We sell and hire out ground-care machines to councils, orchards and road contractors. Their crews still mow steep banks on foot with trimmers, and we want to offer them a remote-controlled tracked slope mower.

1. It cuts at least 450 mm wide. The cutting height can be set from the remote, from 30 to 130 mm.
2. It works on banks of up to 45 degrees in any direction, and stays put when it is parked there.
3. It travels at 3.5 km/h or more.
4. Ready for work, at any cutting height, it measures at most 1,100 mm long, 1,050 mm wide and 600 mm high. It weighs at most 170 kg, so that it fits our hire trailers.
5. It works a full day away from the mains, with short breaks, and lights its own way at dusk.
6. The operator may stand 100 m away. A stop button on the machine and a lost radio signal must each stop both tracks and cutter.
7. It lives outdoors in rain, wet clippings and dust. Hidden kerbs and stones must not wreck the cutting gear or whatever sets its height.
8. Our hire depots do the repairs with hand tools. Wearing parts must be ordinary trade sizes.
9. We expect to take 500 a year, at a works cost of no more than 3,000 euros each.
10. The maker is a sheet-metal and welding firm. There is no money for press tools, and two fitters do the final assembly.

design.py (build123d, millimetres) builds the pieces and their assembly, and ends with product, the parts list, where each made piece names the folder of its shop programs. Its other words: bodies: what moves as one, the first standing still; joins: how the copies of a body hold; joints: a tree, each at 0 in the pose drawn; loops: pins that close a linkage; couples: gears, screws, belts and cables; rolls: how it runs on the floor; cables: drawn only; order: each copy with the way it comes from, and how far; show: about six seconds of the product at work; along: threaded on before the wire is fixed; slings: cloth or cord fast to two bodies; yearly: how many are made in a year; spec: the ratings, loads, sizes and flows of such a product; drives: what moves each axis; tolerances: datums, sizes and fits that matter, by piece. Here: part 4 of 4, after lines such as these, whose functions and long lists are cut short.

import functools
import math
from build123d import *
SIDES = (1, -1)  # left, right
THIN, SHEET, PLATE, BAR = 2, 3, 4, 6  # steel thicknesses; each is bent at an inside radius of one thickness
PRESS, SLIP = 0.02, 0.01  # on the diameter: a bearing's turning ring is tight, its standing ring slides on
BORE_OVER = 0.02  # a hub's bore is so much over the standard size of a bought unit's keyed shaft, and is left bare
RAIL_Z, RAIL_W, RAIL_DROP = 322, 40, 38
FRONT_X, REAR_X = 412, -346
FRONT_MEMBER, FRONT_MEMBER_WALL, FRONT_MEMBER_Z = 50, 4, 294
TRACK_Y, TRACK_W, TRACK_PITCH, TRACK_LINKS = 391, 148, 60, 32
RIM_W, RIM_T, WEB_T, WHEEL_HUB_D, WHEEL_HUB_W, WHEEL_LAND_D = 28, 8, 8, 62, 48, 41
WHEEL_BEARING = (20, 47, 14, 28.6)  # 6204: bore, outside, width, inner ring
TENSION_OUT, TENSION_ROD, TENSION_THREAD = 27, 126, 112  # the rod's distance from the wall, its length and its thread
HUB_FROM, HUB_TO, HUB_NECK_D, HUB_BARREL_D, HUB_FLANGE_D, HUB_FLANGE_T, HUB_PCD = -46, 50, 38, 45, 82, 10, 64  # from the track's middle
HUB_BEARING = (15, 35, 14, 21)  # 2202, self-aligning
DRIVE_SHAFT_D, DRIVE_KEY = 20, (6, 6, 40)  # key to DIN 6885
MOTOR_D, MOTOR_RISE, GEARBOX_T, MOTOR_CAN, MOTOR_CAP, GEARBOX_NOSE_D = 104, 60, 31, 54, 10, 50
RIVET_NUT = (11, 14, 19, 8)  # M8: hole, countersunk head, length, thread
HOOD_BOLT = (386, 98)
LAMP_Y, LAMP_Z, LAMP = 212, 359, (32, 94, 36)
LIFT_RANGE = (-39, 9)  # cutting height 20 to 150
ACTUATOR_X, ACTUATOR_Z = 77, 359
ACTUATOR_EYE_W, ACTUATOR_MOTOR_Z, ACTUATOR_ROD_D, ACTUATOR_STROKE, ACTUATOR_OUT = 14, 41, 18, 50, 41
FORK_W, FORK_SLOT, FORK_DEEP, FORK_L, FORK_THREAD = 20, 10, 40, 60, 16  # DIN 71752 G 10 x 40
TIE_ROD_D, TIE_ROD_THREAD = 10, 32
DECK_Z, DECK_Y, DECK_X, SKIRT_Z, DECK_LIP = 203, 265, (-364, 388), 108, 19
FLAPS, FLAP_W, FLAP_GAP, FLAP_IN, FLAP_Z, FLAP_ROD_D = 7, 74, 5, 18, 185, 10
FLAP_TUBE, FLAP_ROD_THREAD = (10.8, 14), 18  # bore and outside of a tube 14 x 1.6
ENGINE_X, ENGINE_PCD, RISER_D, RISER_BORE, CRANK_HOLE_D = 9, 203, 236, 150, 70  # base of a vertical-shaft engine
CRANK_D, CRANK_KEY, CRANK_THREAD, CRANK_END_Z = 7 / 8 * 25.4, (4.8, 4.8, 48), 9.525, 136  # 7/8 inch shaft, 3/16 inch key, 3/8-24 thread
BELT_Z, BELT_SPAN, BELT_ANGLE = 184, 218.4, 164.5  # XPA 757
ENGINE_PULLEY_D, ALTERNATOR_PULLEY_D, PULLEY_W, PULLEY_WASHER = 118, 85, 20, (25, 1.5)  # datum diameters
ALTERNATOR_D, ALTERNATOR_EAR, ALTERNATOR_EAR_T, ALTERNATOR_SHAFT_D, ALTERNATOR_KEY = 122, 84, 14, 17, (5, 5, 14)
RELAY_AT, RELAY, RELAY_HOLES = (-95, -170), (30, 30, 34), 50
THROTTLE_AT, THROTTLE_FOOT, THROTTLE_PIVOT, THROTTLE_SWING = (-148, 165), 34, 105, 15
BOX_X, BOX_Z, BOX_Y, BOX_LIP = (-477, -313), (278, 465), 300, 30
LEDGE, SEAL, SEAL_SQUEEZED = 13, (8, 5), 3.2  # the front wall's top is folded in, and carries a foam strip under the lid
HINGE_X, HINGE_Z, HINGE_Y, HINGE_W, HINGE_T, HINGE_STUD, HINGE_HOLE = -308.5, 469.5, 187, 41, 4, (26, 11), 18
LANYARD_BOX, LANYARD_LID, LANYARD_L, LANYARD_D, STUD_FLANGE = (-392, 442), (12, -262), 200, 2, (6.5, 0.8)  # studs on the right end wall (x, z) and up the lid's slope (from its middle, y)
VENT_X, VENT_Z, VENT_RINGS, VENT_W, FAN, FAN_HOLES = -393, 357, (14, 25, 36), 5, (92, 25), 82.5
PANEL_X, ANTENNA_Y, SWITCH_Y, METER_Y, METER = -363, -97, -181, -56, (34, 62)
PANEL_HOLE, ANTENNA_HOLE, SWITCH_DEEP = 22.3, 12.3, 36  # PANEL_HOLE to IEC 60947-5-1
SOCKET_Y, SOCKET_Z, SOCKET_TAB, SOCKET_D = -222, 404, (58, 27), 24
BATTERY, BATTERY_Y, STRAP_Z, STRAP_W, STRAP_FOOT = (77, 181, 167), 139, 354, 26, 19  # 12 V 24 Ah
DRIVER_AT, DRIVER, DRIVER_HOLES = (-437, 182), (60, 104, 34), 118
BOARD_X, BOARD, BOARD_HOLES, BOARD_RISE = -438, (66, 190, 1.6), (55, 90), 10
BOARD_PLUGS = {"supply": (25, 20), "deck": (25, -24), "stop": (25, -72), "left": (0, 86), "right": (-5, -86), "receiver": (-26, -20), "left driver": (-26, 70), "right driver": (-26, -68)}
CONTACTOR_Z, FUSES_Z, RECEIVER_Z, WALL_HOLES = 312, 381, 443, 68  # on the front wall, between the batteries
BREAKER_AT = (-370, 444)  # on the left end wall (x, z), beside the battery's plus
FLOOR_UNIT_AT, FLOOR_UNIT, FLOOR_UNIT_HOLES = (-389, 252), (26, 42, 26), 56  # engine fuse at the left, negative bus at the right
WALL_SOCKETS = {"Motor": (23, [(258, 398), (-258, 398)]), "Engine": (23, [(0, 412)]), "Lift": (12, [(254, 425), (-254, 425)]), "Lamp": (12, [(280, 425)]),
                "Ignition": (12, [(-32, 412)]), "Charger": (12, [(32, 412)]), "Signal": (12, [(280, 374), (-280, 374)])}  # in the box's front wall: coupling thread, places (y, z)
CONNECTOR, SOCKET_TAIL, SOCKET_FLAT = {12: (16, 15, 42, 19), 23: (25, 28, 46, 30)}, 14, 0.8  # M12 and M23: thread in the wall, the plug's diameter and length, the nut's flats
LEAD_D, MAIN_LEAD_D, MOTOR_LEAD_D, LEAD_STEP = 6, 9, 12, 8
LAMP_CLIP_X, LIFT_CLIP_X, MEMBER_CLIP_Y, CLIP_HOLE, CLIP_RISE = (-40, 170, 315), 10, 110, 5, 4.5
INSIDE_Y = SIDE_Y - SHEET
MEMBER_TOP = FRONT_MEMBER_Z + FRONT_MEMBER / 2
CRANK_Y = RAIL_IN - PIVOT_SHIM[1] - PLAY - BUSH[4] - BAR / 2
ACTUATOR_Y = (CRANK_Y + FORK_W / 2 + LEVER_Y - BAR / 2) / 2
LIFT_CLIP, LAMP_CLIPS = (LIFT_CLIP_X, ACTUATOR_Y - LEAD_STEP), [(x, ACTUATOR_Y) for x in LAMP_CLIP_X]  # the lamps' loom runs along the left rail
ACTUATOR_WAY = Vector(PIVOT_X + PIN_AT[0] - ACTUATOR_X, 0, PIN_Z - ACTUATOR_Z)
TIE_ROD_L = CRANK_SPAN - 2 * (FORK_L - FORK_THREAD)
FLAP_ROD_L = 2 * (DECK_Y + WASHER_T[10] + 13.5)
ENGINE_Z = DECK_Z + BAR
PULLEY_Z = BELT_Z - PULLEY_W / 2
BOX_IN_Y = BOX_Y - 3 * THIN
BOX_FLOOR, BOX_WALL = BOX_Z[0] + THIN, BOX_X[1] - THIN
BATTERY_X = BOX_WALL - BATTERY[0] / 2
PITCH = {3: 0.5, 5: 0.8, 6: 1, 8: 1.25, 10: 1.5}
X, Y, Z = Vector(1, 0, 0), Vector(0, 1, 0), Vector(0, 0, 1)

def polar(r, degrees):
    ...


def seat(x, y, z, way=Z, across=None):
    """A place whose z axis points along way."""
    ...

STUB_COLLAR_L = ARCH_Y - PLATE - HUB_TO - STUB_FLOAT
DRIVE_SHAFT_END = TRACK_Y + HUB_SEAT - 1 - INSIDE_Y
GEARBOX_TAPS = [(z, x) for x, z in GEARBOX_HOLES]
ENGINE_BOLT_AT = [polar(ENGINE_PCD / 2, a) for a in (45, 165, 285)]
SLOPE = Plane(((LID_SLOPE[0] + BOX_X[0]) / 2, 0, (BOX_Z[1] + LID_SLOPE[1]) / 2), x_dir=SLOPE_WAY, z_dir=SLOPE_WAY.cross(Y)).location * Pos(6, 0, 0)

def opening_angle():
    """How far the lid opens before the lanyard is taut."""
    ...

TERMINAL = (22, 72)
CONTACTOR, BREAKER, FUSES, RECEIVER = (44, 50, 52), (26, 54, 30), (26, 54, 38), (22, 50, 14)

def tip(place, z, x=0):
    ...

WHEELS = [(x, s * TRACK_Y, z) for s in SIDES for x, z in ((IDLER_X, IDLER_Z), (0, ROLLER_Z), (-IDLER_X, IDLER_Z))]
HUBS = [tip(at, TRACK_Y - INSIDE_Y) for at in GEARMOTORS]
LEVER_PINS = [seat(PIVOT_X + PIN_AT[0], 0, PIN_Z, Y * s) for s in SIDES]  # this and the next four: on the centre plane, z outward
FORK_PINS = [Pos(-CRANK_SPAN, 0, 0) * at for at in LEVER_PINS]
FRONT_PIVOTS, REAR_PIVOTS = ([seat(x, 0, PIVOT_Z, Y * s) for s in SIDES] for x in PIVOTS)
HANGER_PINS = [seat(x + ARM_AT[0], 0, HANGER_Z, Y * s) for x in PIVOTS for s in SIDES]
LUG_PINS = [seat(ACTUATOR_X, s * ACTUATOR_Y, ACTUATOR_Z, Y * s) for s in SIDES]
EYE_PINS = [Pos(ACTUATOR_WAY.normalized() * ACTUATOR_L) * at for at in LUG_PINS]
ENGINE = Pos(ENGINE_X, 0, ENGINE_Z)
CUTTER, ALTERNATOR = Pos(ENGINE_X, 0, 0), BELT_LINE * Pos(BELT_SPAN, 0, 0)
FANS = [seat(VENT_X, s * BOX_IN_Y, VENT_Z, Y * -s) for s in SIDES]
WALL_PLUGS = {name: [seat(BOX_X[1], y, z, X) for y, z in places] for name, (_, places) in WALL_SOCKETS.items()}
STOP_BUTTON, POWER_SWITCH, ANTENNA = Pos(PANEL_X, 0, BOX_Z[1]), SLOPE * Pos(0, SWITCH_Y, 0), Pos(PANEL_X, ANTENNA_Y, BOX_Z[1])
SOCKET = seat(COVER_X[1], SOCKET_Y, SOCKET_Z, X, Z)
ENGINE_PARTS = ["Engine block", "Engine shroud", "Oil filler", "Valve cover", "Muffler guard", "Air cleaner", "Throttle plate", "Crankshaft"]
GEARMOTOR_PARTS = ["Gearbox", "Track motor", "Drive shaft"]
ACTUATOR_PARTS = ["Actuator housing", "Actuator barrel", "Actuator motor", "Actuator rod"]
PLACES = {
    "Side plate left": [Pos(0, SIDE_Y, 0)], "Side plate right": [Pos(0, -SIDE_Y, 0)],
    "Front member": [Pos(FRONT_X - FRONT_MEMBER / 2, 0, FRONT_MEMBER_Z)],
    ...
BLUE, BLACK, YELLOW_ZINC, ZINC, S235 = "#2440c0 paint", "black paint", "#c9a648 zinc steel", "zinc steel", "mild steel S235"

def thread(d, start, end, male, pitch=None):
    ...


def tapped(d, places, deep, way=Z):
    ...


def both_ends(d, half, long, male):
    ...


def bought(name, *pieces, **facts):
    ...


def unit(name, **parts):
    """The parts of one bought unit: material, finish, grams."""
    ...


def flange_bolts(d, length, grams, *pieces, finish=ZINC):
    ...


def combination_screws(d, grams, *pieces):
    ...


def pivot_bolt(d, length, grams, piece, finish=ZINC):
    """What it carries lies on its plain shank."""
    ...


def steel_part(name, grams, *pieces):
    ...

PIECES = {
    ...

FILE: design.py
    **unit("sealed ball bearing 6204-2RS, 20 x 47 x 14", Wheel_bearing_inner=("bearing steel 100Cr6", "steel", 30), Wheel_bearing_outer=("bearing steel 100Cr6", "steel", 78)),
    **unit("sealed self-aligning ball bearing 2202-2RS, 15 x 35 x 14", Hub_bearing_inner=("bearing steel 100Cr6", "steel", 18), Hub_bearing_outer=("bearing steel 100Cr6", "steel", 42)),
    **steel_part("parallel key DIN6885 A 6 x 6 x 40, steel C45", 11, "Drive key"), **steel_part("parallel key DIN6885 A 5 x 5 x 14, steel C45", 2.5, "Alternator key"),
    **steel_part("parallel key 3/16 x 3/16 inch x 48, steel C45", 8.5, "Crank key"),
    **steel_part("clevis pin ISO2341 B 12 x 24, 3.2 mm cross hole, zinc-plated", 30, "Hanger pin"), **steel_part("clevis pin ISO2341 B 10 x 30, 3.2 mm cross hole, zinc-plated", 26, "Fork pin"),
    **bought("split pin 3.2 x 20 of 1.4 mm wire, legs opened", "Pivot split pin", "Hanger split pin", material="mild steel", finish=ZINC, grams=0.8),
    **bought("split pin 3.2 x 18 of 1.4 mm wire, legs opened", "Fork split pin", material="mild steel", finish=ZINC, grams=0.8),
    **steel_part("heavy washer DIN 6340 M8, 23 x 4, hardened", 11, "Hub washer"), **steel_part("large or penny washer M6, 25 x 1.5, zinc steel", 5.4, "Pulley washer"),
    **steel_part("hex flange blade bolt 3/8-24 x 32, grade 8, zinc plated", 32, "Crank bolt"),
    **steel_part("blade washer 3/8 inch, 38 x 5, hardened", 41, "Crank washer"), **steel_part("large or penny washer ISO7093 M10, 30 x 2.5, zinc steel", 12, "Axle washer"),
    **steel_part("shim ring 12 x 18 x 1.5, steel, DIN 988", 1.6, "Pivot shim"),
    **bought("hex bolt M10 x 30, class 10.9, zinc flake", "Blade bolt", material="steel, class 10.9", finish=ZINC, grams=29),
    **steel_part("all-metal flange lock nut M10, class 10, DIN 6927", 14, "Blade nut"), **steel_part("serrated flange nut M8, class 8, zinc plated, DIN 6923", 7, "Alternator nut"),
    **steel_part("cup head square neck bolt M8 x 30, short neck, class 8.8, ISO 8678", 18, "Alternator bolt"),
    **flange_bolts(10, 16, 24.6, "Bumper bolt", finish=YELLOW_ZINC), **flange_bolts(8, 25, 19.5, "Hood bolt", "Lamp bolt", finish=YELLOW_ZINC), **flange_bolts(8, 20, 17.5, "Engine bolt"),
    **flange_bolts(8, 16, 15.9, "Gearbox bolt", "Carrier bolt"), **flange_bolts(8, 16, 15.9, "Arch bolt", finish=YELLOW_ZINC),
    **flange_bolts(6, 12, 7.5, "Pulley bolt", "Throttle bolt", "Relay bolt", "Post bolt", "Cover bolt"), **flange_bolts(6, 10, 7, "Guard bolt"),
    **combination_screws(5, 3.6, "Strap screw", "Floor screw", "Wall screw", "Hinge screw", "Lamp screw"), **combination_screws(3, 1, "Board screw"),
    **pivot_bolt(10, 100, 72, "Axle bolt", YELLOW_ZINC), **pivot_bolt(10, 90, 66, "Lever bolt", YELLOW_ZINC), **pivot_bolt(8, 40, 21, "Lug bolt"), **steel_part("blind rivet nut M8, countersunk head, sheet 3.5-6, steel", 6, "Rivet nut"),
    **bought("ISO4017 M6x35", "Eye bolt"),
    **bought("ISO4762 M8x20", "Sprocket screw, thread lock", "Hub screw, thread lock"), **bought("TAPPING 4.8x13", "Fan screw"),
    **bought("ISO4032 M10", "Tension nut", "Tension lock nut", "Fork nut", finish=YELLOW_ZINC), **bought("ISO7040 M5", "Hinge nut", "Lanyard nut", "Breaker nut"),
    **bought("ISO7040 M10", "Lever nut", "Axle nut", "Flap nut", finish=ZINC), **bought("ISO7040 M8", "Lug nut"), **bought("ISO7040 M6", "Eye nut"),
    **bought("ISO7089 M10", "Fork washer", "Lever washer", "Flap washer", finish=ZINC), **bought("ISO7089 M12", "Pivot washer", "Hanger washer"), **bought("STANDOFF M3x10", "Standoff"), **bought("CLINCH M5", "Clinch nut"),
    **bought("CLINCH M6", "Rail nut", "Deck nut", "Post nut", "Bracket nut"),
}


def barrel(d, male):
    """The fine thread of a panel fitting, or of its nut."""
    return [thread(d, (0, 0, -THIN), (0, 0, -10 if male else -THIN - 5), male, 1)]


THREADS = {
    "Tension rod": [thread(10, (0, 0, TENSION_ROD), (0, 0, TENSION_ROD - TENSION_THREAD), True)],
    "Tie rod": both_ends(10, TIE_ROD_L / 2, TIE_ROD_THREAD, True), "Flap rod": both_ends(FLAP_ROD_D, FLAP_ROD_L / 2, FLAP_ROD_THREAD, True),
    "Fork": tapped(10, [(FORK_L, 0, 0)], FORK_L - FORK_DEEP, X),
    "Gearbox": tapped(8, GEARBOX_TAPS, 18), "Drive shaft": tapped(8, [(0, 0, DRIVE_SHAFT_END)], 22),
    "Engine block": tapped(8, ENGINE_BOLT_AT, 16, -Z),
    "Crankshaft": [thread(CRANK_THREAD, (0, 0, CRANK_END_Z - ENGINE_Z), (0, 0, CRANK_END_Z - ENGINE_Z + 32), False, 25.4 / 24)],
    "Crank bolt": [thread(CRANK_THREAD, (0, 0, -2), (0, 0, -32), True, 25.4 / 24)],
    "Blade bolt": [thread(10, (0, 0, -3), (0, 0, -30), True)], "Blade nut": tapped(10, [(0, 0, 11.4)], 11.4),
    "Alternator bolt": [thread(8, (0, 0, -5), (0, 0, -30), True)], "Alternator nut": tapped(8, [(0, 0, 8)], 8),
    **dict.fromkeys(("Lanyard stud", "Breaker stud"), [thread(5, (0, 0, 10), (0, 0, STUD_FLANGE[1]), True)]),
    "Alternator shaft": tapped(6, [(0, 0, PULLEY_Z + 1 - DECK_Z)], 18, -Z),
    "Hinge lid leaf": [thread(5, (-HINGE_STUD[0], s * HINGE_STUD[1], BOX_Z[1] - HINGE_Z), (-HINGE_STUD[0], s * HINGE_STUD[1], BOX_Z[1] - HINGE_Z - 9), True) for s in SIDES],
    "Rivet nut": tapped(8, [(0, 0, RIVET_NUT[3] - RIVET_NUT[2])], RIVET_NUT[3]),
    "Lamp": [thread(5, (0, s * LAMP[1] / 2, LAMP_Z - MEMBER_TOP), (0, s * (LAMP[1] / 2 - 10), LAMP_Z - MEMBER_TOP), False) for s in SIDES],
    **{f"{name} socket": [thread(CONNECTOR[size][0], (0, 0, -THIN), (0, 0, -8), True, 1.5), thread(size, (0, 0, 11), (0, 0, 3), True, 1)] for name, (size, _) in WALL_SOCKETS.items()},
    **{f"{name} plug": [thread(size, (0, 0, 4), (0, 0, 11), False, 1)] for name, (size, _) in WALL_SOCKETS.items()},
    **{name: [thread(CONNECTOR[size][0], (0, 0, -THIN), (0, 0, -THIN - 4), False, 1.5)] for name, size in (("Power socket nut", 23), ("Small socket nut", 12))},
    "Lid screw": [thread(5, (0, 0, 0), (0, 0, -8), True)],
    "Stop button body": barrel(22, True), "Power switch body": barrel(22, True), "Panel nut": barrel(22, False),
    "Antenna": barrel(12, True), "Antenna nut": barrel(12, False), "Charging socket": barrel(SOCKET_D, True), "Socket nut": barrel(SOCKET_D, False),
}
for name, threads in THREADS.items():
    PIECES[name] = {**PIECES[name], "threads": threads}


def copies(*pieces, share=(0, 1)):
    """The names of these pieces' copies, or of the k-th of n equal shares of each."""
    k, n = share
    return [f"{name}-{i + 1}" for name in pieces for i in range(k * len(PLACES[name]) // n, (k + 1) * len(PLACES[name]) // n)]


def place_of(copy):
    name, number = copy.rsplit("-", 1)
    return PLACES[name][int(number) - 1]


def axis_of(copy):
    return place_of(copy).z_axis.direction


def xyz(v):
    return [round(c, 4) + 0 for c in Vector(v)]


bodies, joins, joints, loops, couples, drives = {"frame": copies("Side plate left", "Side plate right")}, [], [], [], [], []


def join(how, first, second):
    """Joins each of the first copies to its share of the second."""
    joins.extend([a, second[k * len(second) // len(first)], how] for k, a in enumerate(first))


def joint(name, on, members, at, axis=Y, kind="hinge", **facts):
    bodies[name] = members
    joints.append({"name": name, "type": kind, "on": on, "moves": name, "at": xyz(at), "axis": xyz(axis), **facts})


def pin_loop(a, b, at):
    loops.append({"between": [a, b], "at": xyz(at), "axis": xyz(Y)})


SIDE_PLATES, BEAMS, END_WALLS = (copies(f"{name} left", f"{name} right") for name in ("Side plate", "Track beam", "Box end wall"))
WHEEL_COPIES = ["Idler-1", "Roller-1", "Idler-2", "Idler-3", "Roller-2", "Idler-4"]
ENGINE_COPIES = copies(*ENGINE_PARTS, "Fuel cap", "Starter grip", "Dipstick")
ARM_CRANKS = copies("Front crank", "Rear crank")

for member in copies("Front member", "Rear member"):
    join("weld", SIDE_PLATES, [member])
join("weld", BEAMS + copies("Beam inner wall"), SIDE_PLATES + BEAMS)
join("weld", copies("Rail floor"), SIDE_PLATES)
join("weld", copies("Side rib"), SIDE_PLATES)
join("weld", copies("Side rib"), copies("Rail floor"))
join("weld", copies("Rear rib"), SIDE_PLATES)
join("weld", copies("Rear rib"), ["Rear member-1"])
join("weld", copies("Bumper boss"), ["Front member-1"])
join("weld", copies("Beam gusset"), SIDE_PLATES)
join("weld", copies("Beam gusset"), BEAMS)
join("weld", copies("Arch shelf"), BEAMS)
join("weld", copies("Actuator lug"), SIDE_PLATES)
for lug_copy in copies("Tension lug"):
    y = place_of(lug_copy).position.Y
    join("weld", [lug_copy], [(BEAMS if abs(y) > TRACK_Y else copies("Beam inner wall"))[y < 0]])
join("weld", copies("Rear member", "Cover bracket") + END_WALLS, ["Box-1"])
join("weld", END_WALLS, ["Rear member-1"])
join("weld", copies("Tension rod", "Arch stub"), copies("Tension tab", "Arch plate"))
join("weld", copies("Arch band"), copies("Arch plate"))
join("weld", copies("Lanyard stud", "Breaker stud"), [END_WALLS[1], "Lid-1", END_WALLS[0], END_WALLS[0]])
join("weld", copies("Lift lever", "Front crank"), ["Cross shaft-1"])
join("weld", copies("Engine riser", "Deck hanger"), ["Deck-1"])
join("weld", copies("Flap tube"), copies("Flap"))
join("press", copies("Standoff", "Clinch nut"), ["Box-1"])
join("press", copies("Rail nut", "Post nut", "Bracket nut"), SIDE_PLATES + copies("Cover post", "Cover bracket"))
join("press", copies("Deck nut"), ["Deck-1"])
join("crimp", copies("Rivet nut"), ["Front member-1"])
join("glue", copies("Battery pad"), copies("Battery strap"))
join("glue", copies("Lid seal"), ["Box-1"])
join("press", copies("Shaft plug"), ["Cross shaft-1"])
join("press", copies("Wheel bearing outer"), WHEEL_COPIES)
join("press", copies("Hub bearing outer"), copies("Sprocket hub"))
join("press", copies("Lever bush", "Crank bush", "Arm bush"), copies("Lift lever") + 2 * ARM_CRANKS)
for clip in copies("Cable clip"):
    join("snap", [clip], [SIDE_PLATES[place_of(clip).position.Y < 0]])
join("snap", copies("Member clip"), ["Front member-1"])
join("snap", copies("Voltmeter"), ["Lid-1"])
join("snap", copies("Blanking plug"), END_WALLS[1:])

joint("front crank", "frame", copies("Cross shaft", "Shaft plug", "Lift lever", "Front crank", "Lever bush", "Lever spacer", "Lever bolt", "Lever washer", "Lever nut") + copies("Crank bush", "Arm bush", share=(0, 2)),
      FRONT_PIVOTS[0].position, range=list(LIFT_RANGE))
joint("deck", "front crank", [c for c in ENGINE_COPIES if c != "Crankshaft-1"] + copies(
    "Deck", "Engine riser", "Deck hanger", "Hanger pin", "Hanger washer", "Hanger split pin", "Flap rod", "Flap washer", "Flap nut", "Engine bolt", "Alternator", "Alternator bolt", "Alternator nut", "Belt",
    "Belt guard", "Pulley guard", "Guard bolt", "Throttle stand", "Throttle bolt", "Ignition relay", "Relay bolt", "Deck nut"),
    HANGER_PINS[0].position)
joint("cutter", "deck", copies("Crankshaft", "Crank key", "Engine pulley", "Blade hub", "Blade carrier", "Carrier bolt", "Crank washer", "Crank bolt", "Blade bush", "Blade bolt", "Blade nut"), ENGINE.position, -Z)
joint("alternator", "deck", copies("Alternator shaft", "Alternator key", "Alternator pulley", "Pulley washer", "Pulley bolt"), tip(ALTERNATOR, DECK_Z).position, -Z)
couples.append({"follows": "alternator", "drive": "cutter", "between": ["Alternator pulley-1", "Engine pulley-1"], "belt": "Belt-1"})
drives.append({"joint": "cutter", "by": ["Engine block-1", "Crankshaft-1"], "rated": 12, "peak": 14, "speed": 2800 * 6})
joint("throttle", "deck", copies("Throttle lever"), place_of("Throttle lever-1").position, range=[-THROTTLE_SWING, THROTTLE_SWING], holds_by=copies("Throttle stand", "Throttle lever"))
for n, copy in enumerate(copies("Swing blade"), 1):
    joint(f"blade {n}", "cutter", [copy], place_of(copy).position, Z, holds_by="load")
for n, pair in enumerate(zip(copies("Flap"), copies("Flap tube")), 1):
    joint(f"flap {n}", "deck", list(pair), place_of(pair[0]).position, slack=True)

for k, (side, s) in enumerate(zip(("left", "right"), SIDES)):
    own = functools.partial(copies, share=(k, 2))
    sprocket, rear_crank, tie_rod, case, lift, fan = (f"{side} {name}" for name in ("sprocket", "rear crank", "tie rod", "actuator", "lift", "fan"))
    joint(sprocket, "frame", own("Drive shaft", "Drive key", "Sprocket hub", "Sprocket", "Sprocket screw, thread lock", "Hub washer", "Hub screw, thread lock", "Hub bearing outer"), HUBS[k].position)
    drives.append({"joint": sprocket, "by": own("Gearbox", "Drive shaft"), "rated": 63, "peak": 102, "speed": 600, "brake": True})  # 1.6 N m x 45 x 0.88 at 37 A, and at the driver's 60 A
    for n, name in enumerate(("front idler", "roller", "rear idler"), 3 * k):
        joint(f"{side} {name}", "frame", [WHEEL_COPIES[n], *copies("Wheel bearing outer", share=(n, 6))], WHEELS[n])
        couples.append({"follows": f"{side} {name}", "drive": sprocket, "between": [WHEEL_COPIES[n], *own("Sprocket")], "belt": own("Track")[0]})
    joint(rear_crank, "frame", own("Rear crank") + copies("Crank bush", "Arm bush", share=(2 + k, 4)), REAR_PIVOTS[k].position + Y * s * CRANK_Y)
    joint(tie_rod, "front crank", own("Tie rod", "Fork", "Fork nut", "Fork pin", "Fork washer", "Fork split pin"), LEVER_PINS[k].position + Y * s * CRANK_Y)
    joint(case, "frame", own(*ACTUATOR_PARTS[:3]), LUG_PINS[k].position)
    joint(lift, case, own("Actuator rod", "Rod eye", "Eye bolt", "Eye nut"), EYE_PINS[k].position, ACTUATOR_WAY.normalized(), "slide", range=[-ACTUATOR_OUT, ACTUATOR_STROKE - ACTUATOR_OUT])
    drives.append({"joint": lift, "by": own("Actuator barrel", "Actuator rod"), "rated": 1500, "peak": 1500, "speed": 6, "brake": True})  # it has no brake: its screw locks itself
    pin_loop(lift, "front crank", LEVER_PINS[k].position + Y * s * ACTUATOR_Y)  # with the bolt at the rear of the eye's slot, where the deck's weight keeps it
    pin_loop(tie_rod, rear_crank, FORK_PINS[k].position + Y * s * CRANK_Y)
    pin_loop("deck", rear_crank, HANGER_PINS[2 + k].position + Y * s * CRANK_Y)
    joint(fan, "frame", own("Fan rotor"), FANS[k].position)
    drives.append({"joint": fan, "by": own("Fan frame", "Fan rotor"), "rated": 0.005, "peak": 0.01, "speed": 2700 * 6})

for n, copy in enumerate(copies("Lid screw"), 1):
    joint(f"lid screw {n}", "frame", [copy], place_of(copy).position, -X, "screw", pitch=PITCH[5], range=[0, 4500], comes_out=True)
joint("lid", "frame", copies("Lid", "Hinge lid leaf", "Hinge nut", "Stop button body", "Power switch body", "Panel nut", "Antenna", "Antenna nut", "Voltmeter") + copies("Lanyard stud", "Lanyard nut", share=(1, 2)),
      (HINGE_X, 0, HINGE_Z), range=[0, opening_angle()], holds_by="hand", after={"lid screw 1": 4500, "lid screw 2": 4500})
joint("stop button", "lid", copies("Stop button head"), STOP_BUTTON.position, -Z, "slide", range=[0, 5], holds_by=copies("Stop button body", "Stop button head"))
joint("power switch", "lid", copies("Power switch handle"), POWER_SWITCH.position, axis_of("Power switch body-1"), range=[0, 90], holds_by=copies("Power switch body", "Power switch handle"))


def put(members, way=Z, travel=200):
    return [{"put": members, "from": xyz(way), "travel": travel}]


def fit(members, travel=40, sign=1):
    """One step a copy, each along its own axis."""
    return [step for copy in members for step in put([copy], axis_of(copy) * sign, travel)]


def group(name, steps, way=Z, travel=200, **how):
    first = {"put": steps[0]["put"]}
    return [{"group": name, "steps": [first, *steps[1:]]}, {"put": [f"@{name}"], **(how or {"from": xyz(way), "travel": travel})}]


def opened(members):
    return [{"put": [copy], "in_place": "opened"} for copy in members]


def swung_in(k, aside):
    """Goes in nose first under the cross shaft, and is then lowered about its front pin."""
    return {"turn": {"at": xyz(LEVER_PINS[k].position), "axis": xyz(Y), "angle": 15}, "path": [[-50, 0, 0], [-1, aside, 0], [0, 0, 150]]}


# The frame is welded up with its box, and coated. Each inner wall is tacked against gauges, and the pivots' holes are then drilled in line through both rails.
order = [{"put": ["Side plate left-1"]}, *put(copies("Front member", "Rear member"), -Y, 50), *put(["Side plate right-1"], -Y, 50)]
for k, s in enumerate(SIDES):
    own = functools.partial(copies, share=(k, 2))
    order += fit(own("Rail nut"), 40) + put(own("Rail floor"), -Z, 20) + put(own("Side rib", "Rear rib"), Y * -s, 60)
    order += put([BEAMS[k]], Y * s) + put(own("Beam inner wall"), -Z) + put(own("Arch shelf", "Beam gusset", "Actuator lug")) + put(own("Tension lug"), -Z)
order += group("box", put(["Box-1"]) + fit(copies("Clinch nut"), 20) + put(END_WALLS) + fit(["Lanyard stud-1", *copies("Breaker stud")], 20) + put(copies("Cover bracket"), X, 60) + fit(copies("Bracket nut"), 20) + put(copies("Standoff"), -Z, 20), Z, 250)
order += fit(copies("Bumper boss", "Rivet nut", "Cable clip", "Member clip"), 30)
# Wheels and tensioners. The outer bearing is pressed to its shoulder, the inner one until its inner ring meets the spacer.
for n, wheel in enumerate(WHEEL_COPIES):
    bearings = [put(copies("Wheel bearing inner", "Wheel bearing outer", share=(2 * n + k, 12)), Y * o, 40) for k, o in enumerate(SIDES)]
    own = functools.partial(copies, share=(n, 6))
    order += group(f"wheel {n + 1}", put([wheel]) + bearings[0] + put(own("Bearing spacer"), -Y, 60) + bearings[1] + put(own("Axle"), Y, 80) + fit(own("Axle spacer")), -Z)
for n, rod in enumerate(copies("Tension rod")):
    own = functools.partial(copies, share=(n, 8))
    order += group(f"tensioner {n + 1}", put(own("Tension tab")) + fit([rod]) + fit(own("Tension nut"), 70, -1), -axis_of(rod), 220) + fit(own("Tension lock nut"), 50)
order += fit(copies("Axle washer")) + fit(copies("Axle bolt"), 110) + fit(copies("Axle nut"), 30)
# Track drives
for k, s in enumerate(SIDES):
    own = functools.partial(copies, share=(k, 2))
    order += put(own(*GEARMOTOR_PARTS, "Motor end cap"), Y * -s, 140) + fit(own("Gearbox bolt")) + put(own("Drive key"), Z, 30)
    order += group(f"sprocket {k + 1}", put(own("Sprocket hub")) + fit(own("Sprocket"), 70) + fit(own("Sprocket screw, thread lock"), 70), Y * s, 120) + fit(own("Hub washer", "Hub screw, thread lock"), 80)
    order += put(own("Hub bearing inner", "Hub bearing outer"), Y * s, 30) + group(f"arch {k + 1}", put(own("Arch plate")) + fit(own("Arch stub")) + put(own("Arch band"), Y * -s, 40), Y * s, 80)
    order += put(own("Arch shim"), Y * s, 60) + fit(own("Arch bolt"))
# The deck is built aside, with the rear cranks already on it.
deck = put(["Deck-1"]) + fit(copies("Deck nut"), 20) + put(copies("Engine riser", "Deck hanger")) + put(copies("Alternator", "Alternator shaft")) + fit(copies("Alternator bolt", "Alternator nut"))
deck += [{"put": ENGINE_COPIES, "path": [[0, 0, 12], [6, 0, 0], [0, 0, 250]]}] + fit(copies("Engine bolt"))
deck += put(copies("Crank key"), X, 20) + put(copies("Alternator key"), polar(1, BELT_ANGLE), 20) + put(copies("Engine pulley", "Alternator pulley"), -Z, 100) + fit(copies("Pulley washer", "Pulley bolt"), 80)
deck += [{"put": ["Belt-1"], "in_place": "wound"}]  # it is endless, and is laid over the pulleys with the alternator swung in
deck += put(copies("Belt guard"), -Z, 100) + put(copies("Pulley guard"), -Z, 100) + fit(copies("Guard bolt"), 100)
cutter = put(copies("Blade carrier")) + put(copies("Blade hub")) + fit(copies("Carrier bolt")) + put(copies("Swing blade"), -Z, 40) + put(copies("Blade bush"), -Z, 40) + fit(copies("Blade bolt", "Blade nut"))
deck += group("cutter", cutter, -Z, 100) + fit(copies("Crank washer", "Crank bolt"), 50)
deck += put(copies("Throttle stand", "Throttle lever")) + put(copies("Ignition relay")) + fit(copies("Throttle bolt", "Relay bolt"))
for n in range(2):
    own = functools.partial(copies, share=(n, 2))
    for m, (flap, tube) in enumerate(zip(own("Flap"), own("Flap tube")), n * FLAPS + 1):
        deck += group(f"flap {m}", put([flap]) + put([tube]), -Z, 100)
    deck += fit(own("Flap rod"), 580) + fit(own("Flap washer", "Flap nut"))
for k, s in enumerate(SIDES):
    own = functools.partial(copies, share=(2 + k, 4))
    deck += group(f"rear crank {k + 1}", put([ARM_CRANKS[2 + k]]) + fit(own("Crank bush", "Arm bush")), Y * s, 30) + fit(own("Hanger pin", "Hanger washer"), 28) + opened(own("Hanger split pin"))
order += group("deck", deck, -Z, 520)
# Lift
front = put(["Cross shaft-1"]) + [step for k, s in enumerate(SIDES) for name in ("Front crank", "Lift lever") for step in put([f"{name}-{k + 1}"], Y * s, 70)]
order += group("front crank", front + fit(copies("Shaft plug", "Lever bush") + copies("Crank bush", "Arm bush", share=(0, 2)), 20), Z, 320)
order += put(copies("Pivot shim"), Z, 30) + fit(copies("Pivot pin", "Crank pin"), 80) + [{"put": [copy], "path": [xyz(axis_of(copy) * 15), [-45, 0, 0], [0, 0, 200]]} for copy in copies("Pivot washer")] + opened(copies("Pivot split pin"))
for k, s in enumerate(SIDES):
    own, front_pin = functools.partial(copies, share=(k, 2)), functools.partial(copies, share=(k, 4))
    order += [{"put": front_pin("Hanger pin"), "path": [[0, s * 30, 0], [0, 0, -200]]}] + fit(front_pin("Hanger washer"), 12) + opened(front_pin("Hanger split pin"))
    ends = [step for n, e in enumerate(SIDES, 2 * k + 1) for name in ("Fork nut", "Fork") for step in put([f"{name}-{n}"], X * e, 60)]
    order += group(f"actuator {k + 1}", put(own(*ACTUATOR_PARTS)) + fit(own("Rod eye", "Eye bolt", "Eye nut"), 45), **swung_in(k, 0)) + fit(own("Lug bolt", "Lug nut"), 45)
    order += group(f"tie rod {k + 1}", put(own("Tie rod")) + ends, **swung_in(k, -20 * s)) + fit(own("Fork pin"), 40) + fit(own("Fork washer"), 15) + opened(own("Fork split pin"))
    order += put(own("Lever spacer"), X, 40) + fit(own("Lever bolt"), 100) + fit(own("Lever washer", "Lever nut"), 30)
order += [{"put": [copy], "in_place": "wound"} for copy in copies("Track")]  # it is endless, and is pulled on from the side with both idlers slid in
# Electrics and covers
order += fit(copies(*[f"{name} socket" for name in WALL_SOCKETS]), 20) + fit(copies("Power socket nut", "Small socket nut"), 20, -1)
for n, s in enumerate(SIDES):
    order += [{"put": copies("Fan frame", "Fan rotor", share=(n, 2)), "path": [[0, -15 * s, 0], [0, 0, 200]]}]
order += fit(copies("Fan screw", "Blanking plug")) + fit(copies("Contactor", "Fuse box", "Receiver", "Wall screw"), 70)
order += put(copies("Motor driver", "Relay board", "Engine fuse", "Negative bus")) + fit(copies("Floor screw", "Board screw"), 200) + fit(copies("Breaker", "Breaker nut"), 70)
order += [{"put": copies("Battery"), "path": [[THIN - LEDGE - 0.5, 0, 0], [0, 0, 200]]}]
for n in range(2):
    own = functools.partial(copies, share=(n, 2))
    order += group(f"strap {n + 1}", put(own("Battery strap")) + fit(own("Battery pad"), 20), -X) + fit(own("Strap screw"), 200)
lid = put(["Lid-1"]) + fit(["Lanyard stud-2"], 20) + [step for n in range(2) for step in put(copies("Hinge lid leaf", "Hinge box leaf", share=(n, 2)), Z, 60)] + fit(copies("Hinge nut"), 20)
lid += put(copies("Stop button body", "Stop button head"), Z, 40) + put(copies("Power switch body", "Power switch handle"), axis_of("Power switch body-1"), 40) + fit(copies("Antenna", "Voltmeter"))
lid += fit(copies("Panel nut", "Antenna nut"), 50, -1) + put(copies("Lid lanyard"), axis_of("Lanyard stud-2"), 60) + fit(["Lanyard nut-2"], 60)
order += put(copies("Lid seal")) + group("lid", lid, Z, 220) + fit(copies("Hinge screw"), 20)
order += fit(["Lanyard nut-1"], 12) + fit(copies("Lid screw"), 20)  # the lanyard's second eye is fitted with the lid open
order += fit(copies(*[f"{name} plug" for name in WALL_SOCKETS]), 12)
order += put(copies("Lamp bracket")) + fit(copies("Lamp bolt"), 100) + [step for n in range(2) for step in put(copies("Lamp", "Lamp lens", share=(n, 2)))] + fit(copies("Lamp screw"), 20)

order += put(copies("Lamp hood")) + fit(copies("Hood bolt"), 100) + put(copies("Bumper"), X, 120) + fit(copies("Bumper bolt"))
for n in range(2):
    own = functools.partial(copies, share=(n, 2))
    order += group(f"post {n + 1}", put(own("Cover post")) + fit(own("Post nut"), 20)) + fit(own("Post bolt"), 150)
order += group("cover", put(["Top cover-1"]) + fit(copies("Charging socket")) + fit(copies("Socket nut"), 30, -1), Z, 120) + fit(copies("Cover bolt"))


def cable(d, *way, finish="black rubber"):
    """way: its corners, each bent at 3.5 diameters; a body's name stands before the corners that it carries."""
    body, corners = "frame", []
    for item in way:
        if isinstance(item, str):
            body = item
        else:
            corners.append((body, item.position if isinstance(item, Location) else Vector(item)))
    runs = [(b[1] - a[1]).normalized() for a, b in zip(corners, corners[1:])]
    through = [(*corners[0], runs[0])]
    for (body, at), a, b in zip(corners[1:], runs, runs[1:]):
        short = 3.5 * d * math.tan(math.radians(a.get_angle(b)) / 2)
        through += [(body, at - a * short, a), (body, at + b * short, b)]
    return {"d": d, "finish": finish, "through": [[body, xyz(at), xyz(run)] for body, at, run in [*through, (*corners[-1], runs[-1])]]}


def plug(name, z, x=0, y=0):
    """Rises from one of the board's sockets."""
    at = Vector(BOARD_X + BOARD_PLUGS[name][0] + x, BOARD_PLUGS[name][1] + y)
    return at + Z * (BOX_Z[0] + BOARD_RISE + BOARD[2]), at + Z * z


def pole(s, k):
    """A battery's terminal: s is the battery's side, k is 1 for its outer terminal."""
    return BATTERY_X + TERMINAL[0], s * (BATTERY_Y + k * (TERMINAL[1] + 5)), BOX_FLOOR + BATTERY[2] - 11


def behind(fitting, deep):
    return tip(fitting, -deep).position


def inside(name, x, k=0, y=0):
    """Runs from x straight into the back of a socket in the front wall."""
    at = WALL_PLUGS[name][k].position + Y * y
    return (x, at.Y, at.Z), at - X * SOCKET_TAIL


def outside(name, x, k=0, y=0):
    """Leaves a plug, and turns at x."""
    at = WALL_PLUGS[name][k].position + Y * y
    return at + X * CONNECTOR[WALL_SOCKETS[name][0]][2], (x, at.Y, at.Z)


# Rails
#   24 V battery rail: two 12 V 24 Ah batteries, linked in series. Every return ends on the 150 A negative bus.
#   Engine rail: from the battery through the 80 A engine fuse, in 10 mm2, to starter and alternator (28 V, 55 A). No switch or breaker parts the alternator from the battery, or leaves it alone with the electronics.
#   24 V main rail: from the battery through the 135 A breaker, in 25 mm2; 130 A at most. With the breaker open everything stops, the engine too.
#   Drivers' rail: behind the 150 A contactor, 2 x 60 A at most. It feeds nothing else, so motors that generate on a descent keep no coil, brake or board alive.
#   Fuse box, on the main rail: 10 A to the charging socket; 15 A through its relay to the board (10 A at most); 3 A to the run line.
#   5 V rail: 0.5 A converter on the board, for its controller and the receiver.
# Stop circuit, in two channels of plain wire
#   Run line: through the stop button's first contact and the power switch to the contactor's coil, the relay that feeds the board, and the voltmeter.
#   Enable line: from the board's 3 A fuse through the button's second contact, and through a relay on the board that a lost radio signal releases, to both drivers' enable inputs, which also feed the brakes, and to the ignition relay's coil.
#   The ignition relay stands on the deck, and its rest contact earths the magneto: a pulled plug, a broken or earthed lead, a dead board or a lost radio signal stops the blade.
# Loads
#   Track motors (37 A, peak 60 A), their Hall sensors and brakes: one driver each, the phases through the motor plugs, sensors and brakes through the signal plugs; the board sends each driver its speed, ramped at 0.2 m/s2 as it moves off, and halved by a switch on the remote for heavy grass.
#   Lift actuators (3 A each, end switches inside): a bridge each on the board, with soft start and a current limit of 3.6 A, through the lift plugs.
#   Lamps (0.75 A each): one relay on the board, through the lamp plug. Fans (0.13 A each): the board's rail.
#   Starter solenoid and the ignition relay's coil: one relay each on the board, through the ignition plug. Antenna: coaxial lead to the receiver.
# Leads that aren't named + or - are sheathed, with a core for each wire. Those to deck and lid hang in loops that last through the whole travel. Lugs, boots and the board's plugs aren't drawn
RED, STUD_X, DRIVER_TOP, DRIVER_X = "red rubber", BOX_WALL - CONTACTOR[2] - 8, BOX_FLOOR + DRIVER[2], DRIVER_AT[0] + DRIVER[0] / 2 - 5
BREAKER_Y, FUSES_X, UNIT_TOP = BOX_IN_Y - BREAKER[2], BOX_WALL - FUSES[2], BOX_FLOOR + FLOOR_UNIT[2]
SOLENOID_X, CLIP_Z, RELAY_Z, LOOM_X, LAMP_BACK = ENGINE_X - 74, RAIL_Z + CLIP_RISE, DECK_Z + RELAY[2], FRONT_X - FRONT_MEMBER - CLIP_RISE, HOOD_BOLT[0] - LAMP[0] / 2
END_CAP_Y = INSIDE_Y - GEARBOX_T - MOTOR_CAN - MOTOR_CAP / 2
cables = [
    cable(MAIN_LEAD_D, *[Vector(pole(s, -1)) - X * 3 for s in SIDES], finish=RED),  # link
    cable(MAIN_LEAD_D, pole(1, 1), (-336, 238, 440), (BREAKER_AT[0] + 18, BREAKER_Y, BREAKER_AT[1]), finish=RED),  # battery +
    cable(MAIN_LEAD_D, pole(-1, 1), (-341, -243, 440), (-376, -243, 395), (-376, -243, UNIT_TOP)),  # battery -
    cable(MAIN_LEAD_D, (BREAKER_AT[0] - 18, BREAKER_Y, BREAKER_AT[1]), (-410, 226, 424), (-410, 40, 352), (-392, -14, 352), (STUD_X - 2, -14, CONTACTOR_Z + 3), finish=RED),  # contactor +
    *[cable(MAIN_LEAD_D, (STUD_X, 14 + s * 2, CONTACTOR_Z), (DRIVER_X, 14 + s * 8, 326), (DRIVER_X, s * 160, 354), (DRIVER_X, s * 166, DRIVER_TOP), finish=RED) for s in SIDES],  # drivers +
    cable(MAIN_LEAD_D, (-426, 186, DRIVER_TOP), (-426, 186, 366), (-426, -190, 366), (-402, -244, 345), (-402, -244, UNIT_TOP)),  # left driver -
    cable(MAIN_LEAD_D, (-426, -186, DRIVER_TOP), (-426, -186, 348), (-390, -258, 348), (-390, -258, UNIT_TOP)),  # right driver -
    cable(LEAD_D, pole(1, 1), (-336, 240, 432), (-376, 243, 380), (-376, 243, UNIT_TOP), finish=RED),  # engine fuse +
    cable(LEAD_D, (-402, 246, UNIT_TOP), (-402, 246, 345), (-420, 150, 378), *inside("Engine", -420, y=4), finish=RED),  # engine socket +
    cable(LEAD_D, (-376, -258, UNIT_TOP), (-376, -258, 366), (-414, -240, 380), *inside("Engine", -414, y=-4)),  # engine socket -
    cable(LEAD_D, (STUD_X + 4, -14, CONTACTOR_Z + 5), (STUD_X + 4, -14, FUSES_Z - 4), (FUSES_X, -14, FUSES_Z), finish=RED),  # fuse box +
    cable(4, (-406, -260, UNIT_TOP), (-406, -260, 374), (-404, -25, 374), (FUSES_X, -25, 374)),  # fuse box -
    cable(3, *plug("supply", FUSES_Z, y=2.5), (FUSES_X, 22, FUSES_Z), finish=RED),  # board +
    cable(3, *plug("supply", 319, y=-2.5), (-403, -140, 322), (-403, -240, 322), (-403, -240, UNIT_TOP)),  # board -
    cable(4, (FUSES_X, 0, 374), (-372, 0, 374), (-360, 0, CONTACTOR_Z + CONTACTOR[0] / 2)),  # coil
    cable(5, (FUSES_X, 24, FUSES_Z + 7), (-388, 34, 392), (-412, 42, 418), (-442, 100, 410), (-406, 112, 434), "lid", (-404, 36, 436), (PANEL_X - 2, 34, 434),
          behind(STOP_BUTTON, SWITCH_DEEP - 5) + Y * 9.5),  # run line
    cable(5, "lid", behind(POWER_SWITCH, SWITCH_DEEP - 5) + Y * 9.5, (-410, -100, 420), (-396, -26, 444), behind(STOP_BUTTON, SWITCH_DEEP - 14) - X * 9.5),
    cable(3, "lid", behind(POWER_SWITCH, SWITCH_DEEP - 18) + Y * 9.5, behind(SLOPE * Pos(0, METER_Y - METER[1] / 2 + 2, 0), 12)),
    cable(4, *plug("stop", 322), (-446, -40, 326), (-448, 36, 342), (-446, 36, 380), (-438, -40, 382), (-422, -23, 418), "lid", (PANEL_X - 4, -30, 434), behind(STOP_BUTTON, SWITCH_DEEP - 5) - Y * 9.5),  # enable line
    cable(3, *plug("receiver", 380), (-400, -18, 432), (-350, -20, RECEIVER_Z + 5), (BOX_WALL - RECEIVER[2], -20, RECEIVER_Z + 5)),
    cable(2, (-322, -RECEIVER[1] / 2, RECEIVER_Z + 9), (-324, -40, 453), (-388, -40, 452), (-384, -70, 455), "lid", behind(ANTENNA, 10) + Y * 4.5),
    cable(5, (FUSES_X, 6, FUSES_Z + 4), (-378, 6, FUSES_Z + 4), *inside("Charger", -378)),
    cable(5, *outside("Charger", -236), (-226, -40, 436), (-222, -190, 412), (-180, SOCKET_Y, SOCKET_Z), behind(SOCKET, 20)),
    cable(LEAD_D, *outside("Engine", -232, y=4), (-250, -178, 318), "deck", (-198, -180, 250), (-120, -110, 283), (SOLENOID_X, -110, 283), finish=RED),  # engine +
    cable(LEAD_D, *outside("Engine", -241, y=-4), (-260, -188, 314), "deck", (-202, -190, 230), (-130, -78, 240), ENGINE * Pos(polar(92, 210) + Z * 40)),  # engine -
    cable(5, *plug("deck", 392), *inside("Ignition", -385)),
    cable(5, *outside("Ignition", -250), (-282, -204, 360), "deck", (-262, -216, 222), (-190, -210, 214), (-150, RELAY_AT[1], 222), (RELAY_AT[0] - RELAY[0] / 2, RELAY_AT[1], 222)),
    cable(4, "deck", (RELAY_AT[0], RELAY_AT[1] + 8, RELAY_Z), (RELAY_AT[0], RELAY_AT[1] + 8, 262), (-100, -92, 301), (SOLENOID_X, -92, 301)),  # start, magneto and earth
    cable(LEAD_D, "deck", (SOLENOID_X, -76, 281), (-180, -76, 281), behind(tip(ALTERNATOR, DECK_Z + 90) * seat(0, 0, 0, -Y), ALTERNATOR_D / 2), finish=RED),  # alternator +
    cable(LEAD_D, "deck", tip(ALTERNATOR, DECK_Z + 100) * Pos(polar(ALTERNATOR_D / 2, 160)), (-122, -22, 292), ENGINE * Pos(polar(92, 180) + Z * 80)),  # alternator -
    cable(5, "deck", (THROTTLE_AT[0] + 24, THROTTLE_AT[1], DECK_Z + 96), (-86, 152, 299), (-62, 120, 340), (ENGINE_X - 38, 118, ENGINE_Z + 145)),  # Bowden cable
    cable(4, *plug("left", 378), (-434, 250, 378), *inside("Lamp", -420)),
    cable(LEAD_D, *outside("Lamp", -240), (-105, 262, 400), (-66, ACTUATOR_Y, CLIP_Z), (349, ACTUATOR_Y, CLIP_Z), (347, LAMP_Y + 16, LAMP_Z), (LAMP_BACK, LAMP_Y + 16, LAMP_Z)),
    cable(LEAD_D, (LAMP_BACK, LAMP_Y - 16, LAMP_Z), (343, LAMP_Y - 16, LAMP_Z), (LOOM_X, 150, FRONT_MEMBER_Z), (LOOM_X, -150, FRONT_MEMBER_Z), (343, 16 - LAMP_Y, LAMP_Z), (LAMP_BACK, 16 - LAMP_Y, LAMP_Z)),  # lamp to lamp
]
for k, (side, s) in enumerate(zip(("left", "right"), SIDES)):
    lift_y = s * LIFT_CLIP[1]
    cables += [
        cable(MOTOR_LEAD_D, (-448, s * 222, DRIVER_TOP), *inside("Motor", -442, k)),
        cable(MOTOR_LEAD_D, *outside("Motor", -224, k), (-224, s * 162, 398), (-214, s * 162, 313), (-214, s * END_CAP_Y, 313)),
        cable(4, (-460, s * 208, DRIVER_TOP), (-460, s * 232, 384), (-446, s * 288, 408), (-342, s * 288, 408), *inside("Signal", -342, k)),
        cable(LEAD_D, *outside("Signal", -248, k), (-248, s * 184, 370), (-204, s * 184, 364), (-204, s * END_CAP_Y, 364)),
        cable(4, *plug(side, 386, x=-10), (-436, s * 225, 410), *inside("Lift", -410, k)),
        cable(LEAD_D, *outside("Lift", -240, k), (-111, s * 256, 392), (-76, lift_y, CLIP_Z), (48, lift_y, CLIP_Z), (48, s * ACTUATOR_Y, 403), f"{side} actuator", (ACTUATOR_X + 7, s * ACTUATOR_Y, 403)),
        cable(3, *plug(side, 336, x=8), (-460, s * 250, 336), (VENT_X - 44, s * (BOX_IN_Y - FAN[1] + 2), 330)),  # fan
        cable(3, *plug(f"{side} driver", 330), (-463, s * 146, 330), (-463, s * 146, DRIVER_TOP)),  # speed and enable
    ]


def bore_fit(z, d, size):
    return {"at": [0, 0, z], "d": d, "size": size}


product = {
    "name": "Remote-controlled tracked slope mower",
    "yearly": 500,
    "pieces": PIECES,
    "bodies": bodies,
    "joins": joins,
    "joints": joints,
    "loops": loops,
    "couples": couples,
    "drives": drives,
    "rolls": {"along": [1, 0, 0], "wheels": [["left sprocket", "Sprocket-1"], ["right sprocket", "Sprocket-2"]]},
    "slings": [["Lid lanyard-1", "frame", "lid"]],
    "cables": cables,
    "order": order,
    "show": [
        {"move": {"cutter": 720}, "seconds": 1},
        {"move": {"left lift": -35, "cutter": 2160}, "seconds": 1.5, "steady": True},
        {"move": {"roll": 700, "cutter": 4320}, "seconds": 2.5, "steady": True},
        {"move": {"left lift": 8, "cutter": 5400}, "seconds": 1.5},
    ],
    "tolerances": {
        **{name: {"general": "ISO 2768-mK", "features": [bore_fit(s * (WHEEL_HUB_W - WHEEL_BEARING[2]) / 2, WHEEL_BEARING[1] - PRESS, "JS6") for s in SIDES]} for name in ("Idler", "Roller")},
        "Sprocket hub": {"general": "ISO 2768-mK", "features": [bore_fit(HUB_TO - HUB_BEARING[2] / 2, HUB_BEARING[1] - PRESS, "JS6"), bore_fit(HUB_FROM / 2, DRIVE_SHAFT_D + BORE_OVER, "H7")]},
        **{name: {"general": "ISO 2768-mK", "features": [bore_fit(PULLEY_W / 2, shaft + BORE_OVER, "H7")]} for name, shaft in (("Engine pulley", CRANK_D), ("Blade hub", CRANK_D), ("Alternator pulley", ALTERNATOR_SHAFT_D))},
        "Axle": {"general": "ISO 2768-mK", "features": [{"at": [(WHEEL_BEARING[0] - SLIP) / 2, 0, 0], "size": "h7"}]},
        "Arch stub": {"general": "ISO 2768-mK", "features": [{"at": [(HUB_BEARING[0] - SLIP) / 2, 0, STUB_COLLAR_L + HUB_BEARING[2] / 2], "size": "h7"}]},
    },
    "spec": {"size": [900, 930, 520], "grams": 140000, "volts": 24, "use": "vehicle, outdoor", "rpm": 2800},
}
